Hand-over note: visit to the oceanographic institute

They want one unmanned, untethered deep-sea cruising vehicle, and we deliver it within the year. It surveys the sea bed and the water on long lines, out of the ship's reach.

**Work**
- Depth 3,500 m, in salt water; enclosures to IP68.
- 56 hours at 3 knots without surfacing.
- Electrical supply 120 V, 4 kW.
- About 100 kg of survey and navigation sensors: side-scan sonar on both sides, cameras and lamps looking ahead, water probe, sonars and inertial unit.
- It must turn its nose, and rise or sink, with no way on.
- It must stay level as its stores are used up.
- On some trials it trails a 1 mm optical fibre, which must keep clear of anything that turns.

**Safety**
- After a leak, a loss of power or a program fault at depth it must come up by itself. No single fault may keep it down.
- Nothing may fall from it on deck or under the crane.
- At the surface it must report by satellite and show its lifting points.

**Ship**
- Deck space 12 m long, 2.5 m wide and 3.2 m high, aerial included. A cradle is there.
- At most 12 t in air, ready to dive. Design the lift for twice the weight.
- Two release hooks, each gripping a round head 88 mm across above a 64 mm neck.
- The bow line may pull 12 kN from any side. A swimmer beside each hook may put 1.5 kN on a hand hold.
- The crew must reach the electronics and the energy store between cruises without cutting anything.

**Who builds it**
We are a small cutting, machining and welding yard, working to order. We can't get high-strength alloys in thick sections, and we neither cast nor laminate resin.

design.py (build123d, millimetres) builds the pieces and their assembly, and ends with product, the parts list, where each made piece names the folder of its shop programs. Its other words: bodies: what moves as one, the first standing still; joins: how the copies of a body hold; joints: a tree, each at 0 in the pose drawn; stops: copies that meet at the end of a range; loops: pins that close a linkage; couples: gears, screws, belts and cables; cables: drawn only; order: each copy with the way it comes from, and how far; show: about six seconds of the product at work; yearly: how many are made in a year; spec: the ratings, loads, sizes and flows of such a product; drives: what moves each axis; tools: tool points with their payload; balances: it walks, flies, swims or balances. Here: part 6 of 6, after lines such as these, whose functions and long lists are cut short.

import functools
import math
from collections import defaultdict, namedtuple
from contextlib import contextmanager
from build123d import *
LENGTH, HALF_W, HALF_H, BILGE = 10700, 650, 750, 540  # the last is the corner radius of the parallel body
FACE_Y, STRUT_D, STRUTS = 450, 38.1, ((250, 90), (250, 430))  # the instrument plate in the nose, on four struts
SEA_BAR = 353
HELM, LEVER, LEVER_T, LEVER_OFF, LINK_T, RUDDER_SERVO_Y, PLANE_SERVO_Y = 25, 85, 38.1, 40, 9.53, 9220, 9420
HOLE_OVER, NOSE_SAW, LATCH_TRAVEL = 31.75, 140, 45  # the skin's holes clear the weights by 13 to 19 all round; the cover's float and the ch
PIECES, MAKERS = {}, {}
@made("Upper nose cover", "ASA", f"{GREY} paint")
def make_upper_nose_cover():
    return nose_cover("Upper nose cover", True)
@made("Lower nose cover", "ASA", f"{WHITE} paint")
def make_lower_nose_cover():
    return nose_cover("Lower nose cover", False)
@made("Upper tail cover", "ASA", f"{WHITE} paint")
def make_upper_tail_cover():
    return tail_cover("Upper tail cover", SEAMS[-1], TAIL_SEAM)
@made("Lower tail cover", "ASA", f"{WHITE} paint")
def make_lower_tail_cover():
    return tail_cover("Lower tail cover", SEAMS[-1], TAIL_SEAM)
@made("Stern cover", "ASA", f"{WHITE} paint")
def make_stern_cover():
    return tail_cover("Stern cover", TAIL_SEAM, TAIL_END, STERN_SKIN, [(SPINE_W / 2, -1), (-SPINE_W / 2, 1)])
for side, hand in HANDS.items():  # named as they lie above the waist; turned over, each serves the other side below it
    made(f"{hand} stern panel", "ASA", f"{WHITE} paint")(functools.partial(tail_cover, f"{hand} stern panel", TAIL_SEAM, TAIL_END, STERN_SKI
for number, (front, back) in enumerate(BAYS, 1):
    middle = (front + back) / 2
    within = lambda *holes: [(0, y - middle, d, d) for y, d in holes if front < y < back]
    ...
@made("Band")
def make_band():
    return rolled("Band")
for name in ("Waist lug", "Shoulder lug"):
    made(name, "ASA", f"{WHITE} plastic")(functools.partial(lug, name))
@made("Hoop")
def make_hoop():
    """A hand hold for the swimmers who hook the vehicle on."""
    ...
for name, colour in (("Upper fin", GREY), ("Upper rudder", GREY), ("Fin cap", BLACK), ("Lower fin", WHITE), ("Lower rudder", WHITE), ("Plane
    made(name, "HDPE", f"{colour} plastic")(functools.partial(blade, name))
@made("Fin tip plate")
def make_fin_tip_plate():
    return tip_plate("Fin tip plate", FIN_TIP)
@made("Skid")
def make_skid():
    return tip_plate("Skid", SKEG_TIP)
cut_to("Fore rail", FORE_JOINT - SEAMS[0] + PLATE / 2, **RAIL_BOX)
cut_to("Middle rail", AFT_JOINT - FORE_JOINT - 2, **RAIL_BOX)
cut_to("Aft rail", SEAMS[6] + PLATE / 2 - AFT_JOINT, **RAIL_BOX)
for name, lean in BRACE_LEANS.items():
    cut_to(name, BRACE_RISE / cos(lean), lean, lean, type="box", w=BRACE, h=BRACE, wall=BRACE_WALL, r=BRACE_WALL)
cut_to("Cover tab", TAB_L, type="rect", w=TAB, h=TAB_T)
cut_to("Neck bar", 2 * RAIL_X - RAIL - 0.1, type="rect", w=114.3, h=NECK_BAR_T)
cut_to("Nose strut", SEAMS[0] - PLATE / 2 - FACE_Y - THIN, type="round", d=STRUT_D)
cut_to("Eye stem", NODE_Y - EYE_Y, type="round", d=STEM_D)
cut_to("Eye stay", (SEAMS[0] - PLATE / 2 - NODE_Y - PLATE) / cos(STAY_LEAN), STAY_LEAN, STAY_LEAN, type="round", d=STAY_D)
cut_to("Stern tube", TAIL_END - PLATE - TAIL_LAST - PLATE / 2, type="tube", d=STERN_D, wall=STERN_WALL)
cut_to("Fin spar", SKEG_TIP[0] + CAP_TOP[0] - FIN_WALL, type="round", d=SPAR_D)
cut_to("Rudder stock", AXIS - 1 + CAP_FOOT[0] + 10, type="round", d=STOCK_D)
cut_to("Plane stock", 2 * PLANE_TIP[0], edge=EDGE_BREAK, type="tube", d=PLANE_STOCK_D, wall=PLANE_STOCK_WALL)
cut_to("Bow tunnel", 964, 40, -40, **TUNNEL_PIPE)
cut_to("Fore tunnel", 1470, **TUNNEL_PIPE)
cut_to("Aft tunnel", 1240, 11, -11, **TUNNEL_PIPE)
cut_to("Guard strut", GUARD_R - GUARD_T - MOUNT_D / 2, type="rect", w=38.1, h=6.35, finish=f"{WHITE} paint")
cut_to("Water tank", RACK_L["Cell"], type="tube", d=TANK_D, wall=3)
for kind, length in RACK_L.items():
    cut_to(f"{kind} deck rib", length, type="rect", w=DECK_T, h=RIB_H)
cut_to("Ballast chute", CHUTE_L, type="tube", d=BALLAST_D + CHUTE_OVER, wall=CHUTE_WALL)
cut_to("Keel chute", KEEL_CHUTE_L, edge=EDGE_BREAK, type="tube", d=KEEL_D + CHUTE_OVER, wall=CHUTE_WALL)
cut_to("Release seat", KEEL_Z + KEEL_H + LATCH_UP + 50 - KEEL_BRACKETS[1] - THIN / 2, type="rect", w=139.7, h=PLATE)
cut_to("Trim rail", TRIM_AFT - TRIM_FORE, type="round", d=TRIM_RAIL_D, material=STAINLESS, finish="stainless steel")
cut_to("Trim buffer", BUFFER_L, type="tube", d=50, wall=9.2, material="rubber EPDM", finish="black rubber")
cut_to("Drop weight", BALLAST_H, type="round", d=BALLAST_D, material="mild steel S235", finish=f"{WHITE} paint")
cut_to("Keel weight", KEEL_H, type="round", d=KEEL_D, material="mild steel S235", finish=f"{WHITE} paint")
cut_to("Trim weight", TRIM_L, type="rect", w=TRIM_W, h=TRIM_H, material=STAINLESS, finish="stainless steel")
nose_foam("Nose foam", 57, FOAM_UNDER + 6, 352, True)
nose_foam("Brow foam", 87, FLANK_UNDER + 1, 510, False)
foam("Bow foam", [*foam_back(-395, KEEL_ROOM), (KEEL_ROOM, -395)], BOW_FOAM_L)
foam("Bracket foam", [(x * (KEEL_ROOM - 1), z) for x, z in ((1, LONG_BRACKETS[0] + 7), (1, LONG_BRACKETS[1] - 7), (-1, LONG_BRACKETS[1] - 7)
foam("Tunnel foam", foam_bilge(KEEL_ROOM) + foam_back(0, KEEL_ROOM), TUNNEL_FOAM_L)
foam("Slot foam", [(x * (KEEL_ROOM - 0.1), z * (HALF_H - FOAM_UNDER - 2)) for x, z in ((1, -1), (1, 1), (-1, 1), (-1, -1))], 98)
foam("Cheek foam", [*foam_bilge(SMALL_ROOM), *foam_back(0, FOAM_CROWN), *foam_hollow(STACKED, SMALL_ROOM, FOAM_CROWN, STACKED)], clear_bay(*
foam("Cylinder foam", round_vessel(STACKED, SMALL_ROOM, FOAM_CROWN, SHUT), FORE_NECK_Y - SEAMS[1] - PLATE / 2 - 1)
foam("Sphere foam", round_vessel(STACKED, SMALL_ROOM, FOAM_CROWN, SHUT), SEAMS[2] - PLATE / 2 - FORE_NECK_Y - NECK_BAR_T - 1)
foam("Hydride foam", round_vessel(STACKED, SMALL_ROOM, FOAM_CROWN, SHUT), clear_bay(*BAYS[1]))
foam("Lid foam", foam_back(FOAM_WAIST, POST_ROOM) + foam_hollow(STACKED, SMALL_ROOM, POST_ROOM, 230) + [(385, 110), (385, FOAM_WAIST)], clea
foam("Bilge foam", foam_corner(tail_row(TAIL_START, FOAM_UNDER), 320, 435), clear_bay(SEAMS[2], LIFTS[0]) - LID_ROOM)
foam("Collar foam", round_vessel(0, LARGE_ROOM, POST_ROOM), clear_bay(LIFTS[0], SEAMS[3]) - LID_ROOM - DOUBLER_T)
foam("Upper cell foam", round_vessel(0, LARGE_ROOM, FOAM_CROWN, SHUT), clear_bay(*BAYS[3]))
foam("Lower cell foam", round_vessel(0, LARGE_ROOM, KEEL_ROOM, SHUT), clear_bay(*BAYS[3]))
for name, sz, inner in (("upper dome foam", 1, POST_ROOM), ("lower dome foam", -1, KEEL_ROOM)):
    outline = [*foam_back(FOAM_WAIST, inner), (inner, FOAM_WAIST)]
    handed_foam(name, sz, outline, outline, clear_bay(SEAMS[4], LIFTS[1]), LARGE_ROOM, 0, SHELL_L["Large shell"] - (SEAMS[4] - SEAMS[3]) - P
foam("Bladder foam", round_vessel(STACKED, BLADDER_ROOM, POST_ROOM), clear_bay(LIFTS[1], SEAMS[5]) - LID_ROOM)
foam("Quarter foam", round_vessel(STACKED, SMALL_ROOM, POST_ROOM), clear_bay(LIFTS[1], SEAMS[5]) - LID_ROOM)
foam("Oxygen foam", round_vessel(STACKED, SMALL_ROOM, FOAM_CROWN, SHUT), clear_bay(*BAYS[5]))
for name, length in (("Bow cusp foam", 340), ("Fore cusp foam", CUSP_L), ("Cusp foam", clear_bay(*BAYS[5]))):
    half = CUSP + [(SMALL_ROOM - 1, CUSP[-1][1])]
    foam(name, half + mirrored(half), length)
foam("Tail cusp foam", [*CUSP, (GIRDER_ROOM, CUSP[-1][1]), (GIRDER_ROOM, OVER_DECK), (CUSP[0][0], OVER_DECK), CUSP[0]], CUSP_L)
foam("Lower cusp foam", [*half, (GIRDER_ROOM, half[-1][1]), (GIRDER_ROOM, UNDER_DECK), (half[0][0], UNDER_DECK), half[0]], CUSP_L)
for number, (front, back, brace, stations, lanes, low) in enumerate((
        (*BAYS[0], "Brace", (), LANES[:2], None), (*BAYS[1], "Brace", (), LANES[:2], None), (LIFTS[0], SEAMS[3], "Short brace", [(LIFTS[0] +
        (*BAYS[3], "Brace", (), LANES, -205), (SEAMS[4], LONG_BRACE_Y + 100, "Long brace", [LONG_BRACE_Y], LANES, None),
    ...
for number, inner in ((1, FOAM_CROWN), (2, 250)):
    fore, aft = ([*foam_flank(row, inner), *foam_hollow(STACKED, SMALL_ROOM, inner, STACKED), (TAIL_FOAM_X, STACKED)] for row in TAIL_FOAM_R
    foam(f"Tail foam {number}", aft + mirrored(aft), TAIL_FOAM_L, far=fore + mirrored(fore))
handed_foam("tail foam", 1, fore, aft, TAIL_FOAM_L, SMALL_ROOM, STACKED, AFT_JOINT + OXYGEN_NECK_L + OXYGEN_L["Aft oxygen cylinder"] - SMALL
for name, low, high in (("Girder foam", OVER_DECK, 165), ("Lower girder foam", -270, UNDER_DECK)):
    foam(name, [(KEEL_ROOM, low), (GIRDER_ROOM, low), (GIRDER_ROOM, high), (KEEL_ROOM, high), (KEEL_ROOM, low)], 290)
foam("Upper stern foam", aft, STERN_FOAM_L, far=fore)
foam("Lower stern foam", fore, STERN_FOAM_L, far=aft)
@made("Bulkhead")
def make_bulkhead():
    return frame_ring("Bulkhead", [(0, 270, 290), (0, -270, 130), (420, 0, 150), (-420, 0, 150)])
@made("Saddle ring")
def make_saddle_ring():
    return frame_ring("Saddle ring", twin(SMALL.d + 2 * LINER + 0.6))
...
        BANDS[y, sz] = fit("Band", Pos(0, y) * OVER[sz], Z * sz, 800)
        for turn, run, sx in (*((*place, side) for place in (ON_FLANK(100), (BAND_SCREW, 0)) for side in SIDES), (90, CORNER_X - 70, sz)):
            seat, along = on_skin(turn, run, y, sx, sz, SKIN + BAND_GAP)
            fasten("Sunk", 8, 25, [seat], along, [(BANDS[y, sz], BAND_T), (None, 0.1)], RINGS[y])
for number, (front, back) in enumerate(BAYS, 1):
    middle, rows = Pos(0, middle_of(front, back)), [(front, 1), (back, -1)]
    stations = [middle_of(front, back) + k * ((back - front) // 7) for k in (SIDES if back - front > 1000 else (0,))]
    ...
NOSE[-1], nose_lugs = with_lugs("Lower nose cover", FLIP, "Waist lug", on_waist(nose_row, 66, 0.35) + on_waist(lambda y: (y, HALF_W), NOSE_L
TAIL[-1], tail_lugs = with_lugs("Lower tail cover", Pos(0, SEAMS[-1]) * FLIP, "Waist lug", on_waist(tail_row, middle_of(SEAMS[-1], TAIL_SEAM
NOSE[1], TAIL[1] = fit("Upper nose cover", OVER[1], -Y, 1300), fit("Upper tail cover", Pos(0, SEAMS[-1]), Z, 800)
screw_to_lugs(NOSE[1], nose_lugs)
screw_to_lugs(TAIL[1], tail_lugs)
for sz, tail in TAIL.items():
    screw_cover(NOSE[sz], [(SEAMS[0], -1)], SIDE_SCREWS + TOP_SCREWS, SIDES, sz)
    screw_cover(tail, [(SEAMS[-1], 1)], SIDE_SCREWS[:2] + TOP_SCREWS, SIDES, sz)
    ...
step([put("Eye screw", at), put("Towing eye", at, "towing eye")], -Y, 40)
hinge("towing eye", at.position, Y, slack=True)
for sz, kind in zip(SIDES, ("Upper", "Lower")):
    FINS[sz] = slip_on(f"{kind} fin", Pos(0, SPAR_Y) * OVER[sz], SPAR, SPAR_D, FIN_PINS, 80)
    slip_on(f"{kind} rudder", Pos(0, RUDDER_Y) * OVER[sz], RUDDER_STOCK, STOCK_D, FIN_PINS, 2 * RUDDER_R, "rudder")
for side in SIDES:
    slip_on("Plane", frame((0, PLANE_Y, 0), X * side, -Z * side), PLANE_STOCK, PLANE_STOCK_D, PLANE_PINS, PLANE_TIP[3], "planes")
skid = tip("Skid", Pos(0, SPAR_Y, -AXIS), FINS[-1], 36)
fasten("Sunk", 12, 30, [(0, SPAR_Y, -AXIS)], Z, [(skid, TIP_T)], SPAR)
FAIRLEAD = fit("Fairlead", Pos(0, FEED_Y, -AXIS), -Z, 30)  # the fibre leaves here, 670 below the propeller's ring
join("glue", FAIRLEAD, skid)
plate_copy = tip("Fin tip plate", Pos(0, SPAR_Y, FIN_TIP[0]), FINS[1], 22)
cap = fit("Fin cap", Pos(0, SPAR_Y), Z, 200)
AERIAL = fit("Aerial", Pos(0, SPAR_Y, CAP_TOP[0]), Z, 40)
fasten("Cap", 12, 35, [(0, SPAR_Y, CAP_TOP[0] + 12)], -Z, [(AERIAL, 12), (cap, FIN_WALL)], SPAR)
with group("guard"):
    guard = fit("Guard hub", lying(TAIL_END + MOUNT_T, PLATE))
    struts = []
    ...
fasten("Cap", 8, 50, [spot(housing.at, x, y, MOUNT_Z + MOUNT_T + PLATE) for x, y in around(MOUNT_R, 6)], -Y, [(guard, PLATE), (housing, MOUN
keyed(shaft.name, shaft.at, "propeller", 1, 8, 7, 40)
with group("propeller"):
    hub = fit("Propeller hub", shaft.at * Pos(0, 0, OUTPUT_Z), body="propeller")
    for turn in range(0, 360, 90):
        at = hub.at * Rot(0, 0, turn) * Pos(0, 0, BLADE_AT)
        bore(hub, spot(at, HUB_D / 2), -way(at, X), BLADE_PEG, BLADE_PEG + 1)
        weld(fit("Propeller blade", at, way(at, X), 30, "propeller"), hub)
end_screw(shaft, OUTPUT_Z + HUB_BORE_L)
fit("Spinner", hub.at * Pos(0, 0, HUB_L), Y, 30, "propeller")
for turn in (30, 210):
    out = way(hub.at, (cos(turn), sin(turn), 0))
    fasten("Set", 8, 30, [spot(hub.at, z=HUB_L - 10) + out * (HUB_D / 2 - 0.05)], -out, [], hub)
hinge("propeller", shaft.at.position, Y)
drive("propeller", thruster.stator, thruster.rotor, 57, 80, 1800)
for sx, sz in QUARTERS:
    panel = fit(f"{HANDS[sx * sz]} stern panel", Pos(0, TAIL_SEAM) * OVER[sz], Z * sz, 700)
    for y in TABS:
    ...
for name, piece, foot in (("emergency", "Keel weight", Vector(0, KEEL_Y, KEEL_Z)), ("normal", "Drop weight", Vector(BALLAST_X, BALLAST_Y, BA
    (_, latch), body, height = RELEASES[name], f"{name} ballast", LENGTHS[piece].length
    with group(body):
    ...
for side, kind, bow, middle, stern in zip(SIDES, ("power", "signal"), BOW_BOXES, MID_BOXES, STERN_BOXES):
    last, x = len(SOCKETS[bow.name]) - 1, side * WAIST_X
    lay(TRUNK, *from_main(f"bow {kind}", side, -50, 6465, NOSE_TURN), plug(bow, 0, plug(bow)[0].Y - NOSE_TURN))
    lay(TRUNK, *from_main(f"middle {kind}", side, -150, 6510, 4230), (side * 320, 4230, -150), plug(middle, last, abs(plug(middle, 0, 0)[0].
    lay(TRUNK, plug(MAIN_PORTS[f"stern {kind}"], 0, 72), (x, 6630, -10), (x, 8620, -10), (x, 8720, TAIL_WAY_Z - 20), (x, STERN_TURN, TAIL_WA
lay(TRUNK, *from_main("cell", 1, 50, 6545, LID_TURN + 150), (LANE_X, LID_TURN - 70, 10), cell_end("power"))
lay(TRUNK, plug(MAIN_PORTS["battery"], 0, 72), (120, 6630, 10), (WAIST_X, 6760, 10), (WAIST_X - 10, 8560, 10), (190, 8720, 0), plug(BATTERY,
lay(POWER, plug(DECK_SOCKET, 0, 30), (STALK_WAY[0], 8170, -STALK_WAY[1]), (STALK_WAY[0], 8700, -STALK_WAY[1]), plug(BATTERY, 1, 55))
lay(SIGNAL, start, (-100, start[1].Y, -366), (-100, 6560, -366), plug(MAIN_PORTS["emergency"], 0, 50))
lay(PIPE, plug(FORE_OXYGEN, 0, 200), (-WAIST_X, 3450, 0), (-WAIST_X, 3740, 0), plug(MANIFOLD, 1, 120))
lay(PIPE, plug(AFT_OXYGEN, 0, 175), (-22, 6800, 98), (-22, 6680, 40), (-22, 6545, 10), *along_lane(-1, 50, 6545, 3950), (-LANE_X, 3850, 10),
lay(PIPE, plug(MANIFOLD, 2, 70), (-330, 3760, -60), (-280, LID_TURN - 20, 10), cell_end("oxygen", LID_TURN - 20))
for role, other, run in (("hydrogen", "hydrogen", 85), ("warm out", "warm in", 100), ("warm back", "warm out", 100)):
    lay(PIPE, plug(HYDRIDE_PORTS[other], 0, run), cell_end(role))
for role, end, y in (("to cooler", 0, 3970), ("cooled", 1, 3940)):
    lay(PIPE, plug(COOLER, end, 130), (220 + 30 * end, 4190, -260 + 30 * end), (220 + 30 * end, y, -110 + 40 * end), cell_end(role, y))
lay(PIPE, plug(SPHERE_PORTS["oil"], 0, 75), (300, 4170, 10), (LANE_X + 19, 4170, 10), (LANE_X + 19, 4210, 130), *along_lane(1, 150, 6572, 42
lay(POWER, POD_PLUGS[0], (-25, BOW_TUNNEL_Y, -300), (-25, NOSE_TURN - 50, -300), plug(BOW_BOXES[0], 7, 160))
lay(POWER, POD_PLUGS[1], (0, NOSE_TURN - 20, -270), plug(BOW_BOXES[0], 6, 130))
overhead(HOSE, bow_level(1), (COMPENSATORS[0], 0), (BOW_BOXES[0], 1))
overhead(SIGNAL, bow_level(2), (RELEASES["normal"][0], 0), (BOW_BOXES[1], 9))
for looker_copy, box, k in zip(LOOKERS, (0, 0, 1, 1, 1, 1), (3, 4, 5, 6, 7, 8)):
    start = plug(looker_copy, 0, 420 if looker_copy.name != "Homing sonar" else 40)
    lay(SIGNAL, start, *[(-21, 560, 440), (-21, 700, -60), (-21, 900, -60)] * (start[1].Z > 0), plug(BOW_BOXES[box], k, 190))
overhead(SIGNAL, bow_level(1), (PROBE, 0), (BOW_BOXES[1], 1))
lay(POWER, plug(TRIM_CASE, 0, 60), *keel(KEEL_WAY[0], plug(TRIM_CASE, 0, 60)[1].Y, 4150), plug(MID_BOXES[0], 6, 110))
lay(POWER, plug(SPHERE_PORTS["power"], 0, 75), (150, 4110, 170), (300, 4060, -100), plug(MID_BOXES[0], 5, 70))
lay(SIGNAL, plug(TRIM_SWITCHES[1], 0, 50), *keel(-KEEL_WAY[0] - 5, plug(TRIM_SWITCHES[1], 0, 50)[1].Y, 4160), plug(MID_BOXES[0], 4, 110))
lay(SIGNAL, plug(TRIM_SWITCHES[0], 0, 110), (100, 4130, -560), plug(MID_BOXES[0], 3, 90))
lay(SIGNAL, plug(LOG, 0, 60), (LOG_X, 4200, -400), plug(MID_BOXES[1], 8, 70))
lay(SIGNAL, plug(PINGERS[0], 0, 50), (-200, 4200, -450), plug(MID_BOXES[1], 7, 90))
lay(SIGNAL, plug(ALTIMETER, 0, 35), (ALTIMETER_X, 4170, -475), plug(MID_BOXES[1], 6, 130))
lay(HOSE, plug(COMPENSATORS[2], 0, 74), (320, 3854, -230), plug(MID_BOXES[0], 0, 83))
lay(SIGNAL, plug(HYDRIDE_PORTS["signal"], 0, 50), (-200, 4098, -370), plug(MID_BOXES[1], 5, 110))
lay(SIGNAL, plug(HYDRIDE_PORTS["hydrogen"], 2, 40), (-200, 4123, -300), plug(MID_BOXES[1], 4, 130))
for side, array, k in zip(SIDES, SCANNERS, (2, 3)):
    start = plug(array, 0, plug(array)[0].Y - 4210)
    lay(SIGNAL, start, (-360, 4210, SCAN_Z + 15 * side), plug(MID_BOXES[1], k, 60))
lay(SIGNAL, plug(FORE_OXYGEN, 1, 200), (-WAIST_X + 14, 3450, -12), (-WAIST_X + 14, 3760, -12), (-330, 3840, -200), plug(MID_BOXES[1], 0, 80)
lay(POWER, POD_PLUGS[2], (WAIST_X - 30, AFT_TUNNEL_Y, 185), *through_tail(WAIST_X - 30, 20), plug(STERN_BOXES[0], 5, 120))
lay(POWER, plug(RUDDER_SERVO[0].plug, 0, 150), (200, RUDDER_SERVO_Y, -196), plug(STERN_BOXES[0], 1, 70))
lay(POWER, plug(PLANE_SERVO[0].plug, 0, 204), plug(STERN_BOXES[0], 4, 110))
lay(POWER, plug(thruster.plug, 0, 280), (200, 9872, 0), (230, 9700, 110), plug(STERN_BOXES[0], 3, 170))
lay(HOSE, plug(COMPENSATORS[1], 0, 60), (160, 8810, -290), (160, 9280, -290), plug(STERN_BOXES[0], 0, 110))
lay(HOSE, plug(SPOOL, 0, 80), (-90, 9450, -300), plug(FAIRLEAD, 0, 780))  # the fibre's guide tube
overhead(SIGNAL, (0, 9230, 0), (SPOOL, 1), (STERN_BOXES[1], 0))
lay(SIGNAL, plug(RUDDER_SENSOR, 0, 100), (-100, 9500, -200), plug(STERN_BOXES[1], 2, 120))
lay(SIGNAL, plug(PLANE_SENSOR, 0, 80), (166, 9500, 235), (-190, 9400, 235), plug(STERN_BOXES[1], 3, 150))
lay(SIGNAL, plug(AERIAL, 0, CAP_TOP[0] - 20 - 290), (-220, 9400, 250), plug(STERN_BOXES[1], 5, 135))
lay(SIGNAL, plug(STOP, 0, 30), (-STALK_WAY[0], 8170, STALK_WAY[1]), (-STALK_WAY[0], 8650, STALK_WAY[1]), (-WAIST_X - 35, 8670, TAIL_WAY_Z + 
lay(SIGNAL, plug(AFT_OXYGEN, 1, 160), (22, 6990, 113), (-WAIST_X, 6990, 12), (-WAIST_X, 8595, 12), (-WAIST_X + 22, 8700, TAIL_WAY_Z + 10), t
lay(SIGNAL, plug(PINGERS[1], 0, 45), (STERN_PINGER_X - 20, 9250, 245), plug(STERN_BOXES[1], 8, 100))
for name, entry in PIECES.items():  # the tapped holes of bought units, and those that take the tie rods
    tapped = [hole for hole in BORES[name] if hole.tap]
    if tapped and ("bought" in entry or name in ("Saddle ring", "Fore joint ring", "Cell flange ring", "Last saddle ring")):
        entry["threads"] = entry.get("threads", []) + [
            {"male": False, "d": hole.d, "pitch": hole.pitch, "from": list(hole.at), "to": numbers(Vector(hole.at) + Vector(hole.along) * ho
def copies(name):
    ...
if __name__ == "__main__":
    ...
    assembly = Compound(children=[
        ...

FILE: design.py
        *copies("Crank"),  # Crank
        *copies("Tiller"),  # Tiller
        *copies("Plane tiller"),  # Plane tiller
        *copies("Helm stop"),  # Helm stop
        *copies("Rudder link"),  # Rudder link
        *copies("Plane link"),  # Plane link
        *copies("Servo stator"),  # Servo stator
        *copies("Servo rotor"),  # Servo rotor
        *copies("Pod stator"),  # Pod stator
        *copies("Pod rotor"),  # Pod rotor
        *copies("Thruster stator"),  # Thruster stator
        *copies("Thruster rotor"),  # Thruster rotor
        *copies("Circular spline"),  # Circular spline
        *copies("Flexspline"),  # Flexspline
        *copies("Wave generator"),  # Wave generator
        *copies("Planetary case"),  # Planetary case
        *copies("Planetary sun"),  # Planetary sun
        *copies("Planetary carrier"),  # Planetary carrier
        *copies("Grommet"),  # Grommet
        *copies("Lane grommet"),  # Lane grommet
        *copies("Link pin"),  # Link pin
        *copies("Lead screw"),  # Lead screw
        *copies("Lead nut"),  # Lead nut
        *copies("Trim motor output"),  # Trim motor output
        *copies("Angle sensor collar"),  # Angle sensor collar
        *copies("Plane sensor collar"),  # Plane sensor collar
        *copies("Release pin"),  # Release pin
        *copies("Cell pack"),  # Cell pack
        *copies("Humidifier"),  # Humidifier
        *copies("Heat exchanger"),  # Heat exchanger
        *copies("Thermostat"),  # Thermostat
        *copies("Gas blower"),  # Gas blower
        *copies("Water pump"),  # Water pump
        *copies("Expansion vessel"),  # Expansion vessel
        *copies("Separator"),  # Separator
        *copies("Regulator"),  # Regulator
        *copies("Burner"),  # Burner
        *copies("Gas monitor"),  # Gas monitor
        *copies("Fore oxygen cylinder"),  # Fore oxygen cylinder
        *copies("Aft oxygen cylinder"),  # Aft oxygen cylinder
        *copies("Oxygen manifold"),  # Oxygen manifold
        *copies("Hydride canister"),  # Hydride canister
        *copies("Manifold"),  # Manifold
        *copies("Oil pump"),  # Oil pump
        *copies("Bladder"),  # Bladder
        *copies("Battery"),  # Battery
        *copies("Switch box"),  # Switch box
        *copies("Motor driver"),  # Motor driver
        *copies("Charge converter"),  # Charge converter
        *copies("Fan"),  # Fan
        *copies("Fuse box"),  # Fuse box
        *copies("Converter"),  # Converter
        *copies("Emergency battery"),  # Emergency battery
        *copies("Processor"),  # Processor
        *copies("Inertial unit"),  # Inertial unit
        *copies("Leak probe"),  # Leak probe
        *copies("Junction box"),  # Junction box
        *copies("Compensator"),  # Compensator
        *copies("Fibre spool"),  # Fibre spool
        *copies("Fairlead"),  # Fairlead
        *copies("Sea cooler"),  # Sea cooler
        *copies("Trim motor"),  # Trim motor
        *copies("Release"),  # Release
        *copies("Angle sensor"),  # Angle sensor
        *copies("Stop switch"),  # Stop switch
        *copies("Deck socket"),  # Deck socket
        *copies("Video camera"),  # Video camera
        *copies("Still camera"),  # Still camera
        *copies("Lamp"),  # Lamp
        *copies("Homing sonar"),  # Homing sonar
        *copies("Forward sonar"),  # Forward sonar
        *copies("Water probe"),  # Water probe
        *copies("Doppler log"),  # Doppler log
        *copies("Transponder"),  # Transponder
        *copies("Beacon"),  # Beacon
        *copies("Altimeter"),  # Altimeter
        *copies("Side-scan array"),  # Side-scan array
        *copies("Aerial"),  # Aerial
        *copies("Bulkhead connector"),  # Bulkhead connector
        *copies("Power connector"),  # Power connector
        *copies("Relief valve"),  # Relief valve
        *copies("Tube fitting"),  # Tube fitting
        *copies("Fill valve"),  # Fill valve
        *copies("Gas valve"),  # Gas valve
        *copies("Tank inlet"),  # Tank inlet
        *copies("Tank vent"),  # Tank vent
        *copies("Tank outlet"),  # Tank outlet
        *copies("Motor connector"),  # Motor connector
        *copies("Limit switch"),  # Limit switch
        *copies("Standoff"),  # Standoff
        *copies("Cover screw"),  # Cover screw
        *copies("Towing eye"),  # Towing eye
        *copies("Eye screw"),  # Eye screw
        *copies("Cap screw M6x16"),  # Cap screw M6x16
        *copies("Cap screw M12x30"),  # Cap screw M12x30
        *copies("Washer 6.4x25"),  # Washer 6.4x25
        *copies("Cap screw M6x30"),  # Cap screw M6x30
        *copies("Grooved pin 16x30"),  # Grooved pin 16x30
        *copies("Grooved pin 16x24"),  # Grooved pin 16x24
        *copies("Cap screw M3x6"),  # Cap screw M3x6
        *copies("O ring 530x6"),  # O ring 530x6
        *copies("O ring 570x6"),  # O ring 570x6
        *copies("Cap screw M10x30"),  # Cap screw M10x30
        *copies("Dowel 12x40"),  # Dowel 12x40
        *copies("Cap screw M12x60"),  # Cap screw M12x60
        *copies("Cap screw M6x12"),  # Cap screw M6x12
        *copies("Cap screw M10x25"),  # Cap screw M10x25
        *copies("Rod M10x505"),  # Rod M10x505
        *copies("Lock nut M10"),  # Lock nut M10
        *copies("Cap screw M8x20"),  # Cap screw M8x20
        *copies("O ring 810x6"),  # O ring 810x6
        *copies("O ring 854x6"),  # O ring 854x6
        *copies("Cap screw M16x60"),  # Cap screw M16x60
        *copies("Cap screw M5x12"),  # Cap screw M5x12
        *copies("Bearing 6003 inner"),  # Bearing 6003 inner
        *copies("Bearing 6003 outer"),  # Bearing 6003 outer
        *copies("Bearing 6205 inner"),  # Bearing 6205 inner
        *copies("Bearing 6205 outer"),  # Bearing 6205 outer
        *copies("O ring 81x2.5"),  # O ring 81x2.5
        *copies("Cap screw M5x30"),  # Cap screw M5x30
        *copies("Shaft seal 17x30"),  # Shaft seal 17x30
        *copies("Grooved pin 5x40"),  # Grooved pin 5x40
        *copies("Cap screw M5x16"),  # Cap screw M5x16
        *copies("O ring 108x2.5"),  # O ring 108x2.5
        *copies("Key 5x5x16"),  # Key 5x5x16
        *copies("Washer 5.3x20"),  # Washer 5.3x20
        *copies("Shaft seal 35x52"),  # Shaft seal 35x52
        *copies("Spring pin 5x14"),  # Spring pin 5x14
        *copies("Cap screw M5x18"),  # Cap screw M5x18
        *copies("Cap screw M5x22"),  # Cap screw M5x22
        *copies("Cap screw M5x20"),  # Cap screw M5x20
        *copies("Key 8x7x20"),  # Key 8x7x20
        *copies("Rod M12x1202"),  # Rod M12x1202
        *copies("Washer 13x37"),  # Washer 13x37
        *copies("Lock nut M12"),  # Lock nut M12
        *copies("Cap screw M12x90"),  # Cap screw M12x90
        *copies("Cap screw M10x45"),  # Cap screw M10x45
        *copies("Cap screw M10x90"),  # Cap screw M10x90
        *copies("Rod M12x1286"),  # Rod M12x1286
        *copies("Cap screw M16x90"),  # Cap screw M16x90
        *copies("Set screw M6x22"),  # Set screw M6x22
        *copies("Cap screw M6x20"),  # Cap screw M6x20
        *copies("Cap screw M10x35"),  # Cap screw M10x35
        *copies("Rod M12x942"),  # Rod M12x942
        *copies("Rod M12x2379"),  # Rod M12x2379
        *copies("Rod M12x1459"),  # Rod M12x1459
        *copies("Cap screw M12x35"),  # Cap screw M12x35
        *copies("Sunk screw M6x25"),  # Sunk screw M6x25
        *copies("Rod M12x636"),  # Rod M12x636
        *copies("Dowel 16x35"),  # Dowel 16x35
        *copies("Hex bolt M16x35"),  # Hex bolt M16x35
        *copies("Cap screw M10x40"),  # Cap screw M10x40
        *copies("Cap screw M8x25"),  # Cap screw M8x25
        *copies("Key 8x7x36"),  # Key 8x7x36
        *copies("Cap screw M10x20"),  # Cap screw M10x20
        *copies("Washer 6.4x18"),  # Washer 6.4x18
        *copies("Cap screw M6x22"),  # Cap screw M6x22
        *copies("Grooved pin 10x70"),  # Grooved pin 10x70
        *copies("Set screw M8x16"),  # Set screw M8x16
        *copies("Grooved pin 10x90"),  # Grooved pin 10x90
        *copies("Cap screw M6x35"),  # Cap screw M6x35
        *copies("Rod M12x2386"),  # Rod M12x2386
        *copies("Rod M12x1336"),  # Rod M12x1336
        *copies("Washer 8.4x24"),  # Washer 8.4x24
        *copies("Cap screw M8x50"),  # Cap screw M8x50
        *copies("Sunk screw M8x25"),  # Sunk screw M8x25
        *copies("Sunk screw M6x16"),  # Sunk screw M6x16
        *copies("Grooved pin 10x80"),  # Grooved pin 10x80
        *copies("Grooved pin 10x60"),  # Grooved pin 10x60
        *copies("Grooved pin 10x75"),  # Grooved pin 10x75
        *copies("Grooved pin 10x20"),  # Grooved pin 10x20
        *copies("Sunk screw M12x30"),  # Sunk screw M12x30
        *copies("Key 8x7x40"),  # Key 8x7x40
        *copies("Set screw M8x30"),  # Set screw M8x30
        *copies("Cap screw M10x80"),  # Cap screw M10x80
    ])

product = {
    "name": "Deep-sea cruising vehicle",
    "yearly": 1,
    "pieces": PIECES,
    "bodies": {"hull": [], **{name: copies for name, copies in BODIES.items() if name != "hull"}},
    "joins": JOINS,
    "joints": JOINTS,
    "stops": STOPS,
    "loops": LOOPS,
    "couples": COUPLES,
    "drives": DRIVES,
    "tools": [{"on": "Instrument plate-1", "at": world((0, FACE_Y, 0)), "payload_kg": 100}],  # the survey sensors, estimated; they are spread over nose, flanks and belly
    # It swims. With both weights on and the bladder half full it is level, about 75 kg heavy at the surface and neutral at 3500 m; the bladder trims it by 30 kg each way.
    # It comes up without the normal weight and with the bladder full, and drops the other weight at 50 m, before the releases' pressure switches open. Without current both weights fall, which leaves 90 kg of lift at the surface or more.
    "balances": True,
    # 120 V bus: the battery (30 Ah, fused at 50 A), which two stacks in series (4 kW, 120 to 170 V) charge through the charge converter; then the contactor in the main switch box.
    #   The control processor reads the insulation monitors in both switch boxes.
    #   Three power trunks carry the bus, with 24 V and CAN, to three drivers in oil, each with its compensator. Hall wires share each motor's cable.
    #   Bow driver: bow and fore thrusters (6 A each, 16 peak), lamps. Middle driver: trim motor (1 A) with its limit switches, oil pump (7.5 A, on two contacts each way).
    #   Stern driver: main thruster (17 A, 24 peak), aft thruster (6 A), rudder and plane servos (2 A each).
    # 24 V rail: the converter (1 kW, 40 A), fed ahead of the contactor, and then the fuse box: 4 A for each contact in the lid, for each processor, and for the two fans.
    #   It runs the processors, inertial unit, cameras, sonars, gas monitors, the releases' actuators and the plant's guard boards; the bow driver makes the lamps' supply itself.
    #   The input and output processor reads the sensors through the three signal trunks and junction boxes to starboard.
    #   The emergency battery, charged through its diode, feeds only the main vessel's two guard boards, the holding magnets and the aerial (8 W, 30 hours).
    #   The plug in the deck socket switches both batteries on. With it out, the vehicle is dead, and is charged and started from shore there.
    # Main guard board: the normal release's holding magnet; hydrogen valve and fore oxygen valve; aft oxygen valve; contactor coil.
    #   The stop switch holds the board's relay: opened, it cuts contactor and valves whatever the program does, and leaves the weights hanging.
    # Emergency guard board: only the emergency release's magnet, with a leak probe, a watchdog, a penetrator and a cable of its own; no one fault holds both weights.
    #   A leak, a watchdog, or any loss of current or cable drops both weights (185 kg in water), but only at depth. The processor works each release's actuator, but its pressure switch cuts that off in less than 5 m of water.
    #   There a hand-held supply works magnet and actuator from the deck socket, in place of the shorting plug. It has cores of its own in the cables by way of the battery,
    #   the emergency battery, the main vessel's two guard boards and the releases' plugs; at depth the pressure switches shut it out.
    # Fuel cell guard board: burner fan and cooling pump; the hydride's pump; the stacks' own contactor; blowers. The thermostat holds the stacks at 60 to 70 C.
    #   Hydride guard board: its outputs are spare.
    #   Each reads a leak probe, and has its gas monitor's alarm contact in its stop loop; the main board shuts the valves when either reports or falls silent.
    # A trunk is one moulded cable of many cores. The plant's line heaters are not drawn
    "cables": CABLES,
    "order": ORDER,
    "show": [
        {"move": {"propeller": 720, "rudder crank": HELM, "bow thruster": 1080}, "seconds": 1.5},
        {"move": {"propeller": 1440, "rudder crank": -HELM, "plane crank": HELM, "trim": -300, "fore thruster": 1080, "aft thruster": 1080}, "seconds": 2},
        {"move": {"propeller": 2160, "rudder crank": 0, "plane crank": -HELM, "trim": 300}, "seconds": 1.5},
        {"move": {"plane crank": 0, "normal latch": LATCH_TRAVEL}, "seconds": 0.5},
        {"move": {"normal drop": 270}, "seconds": 0.7},
    ],
    "spec": {"size": [None, LENGTH, None], "grams": 10_000_000, "volts": 120, "watts": 4000, "ip": 68, "run_hours": 56, "hot": {"Burner-1": 70},
             "loads": [*({"in": f"{name}-1", "bar": -SEA_BAR} for name in ("Small shell", "Main shell", "Large shell")),  # the sea, from outside
                       {"on": "Towing eye-1", "newtons": 12_000, "way": [1, 0, 0]}, {"on": "Hoop-1", "newtons": 1500, "way": [0, 0, 1]},
                       {"on": "Lift post-1", "newtons": 170_000, "way": [0, 0, 1]}, {"on": "Lift post-2", "newtons": 100_000, "way": [0, 0, 1]}]},  # the lift at twice the weight
}
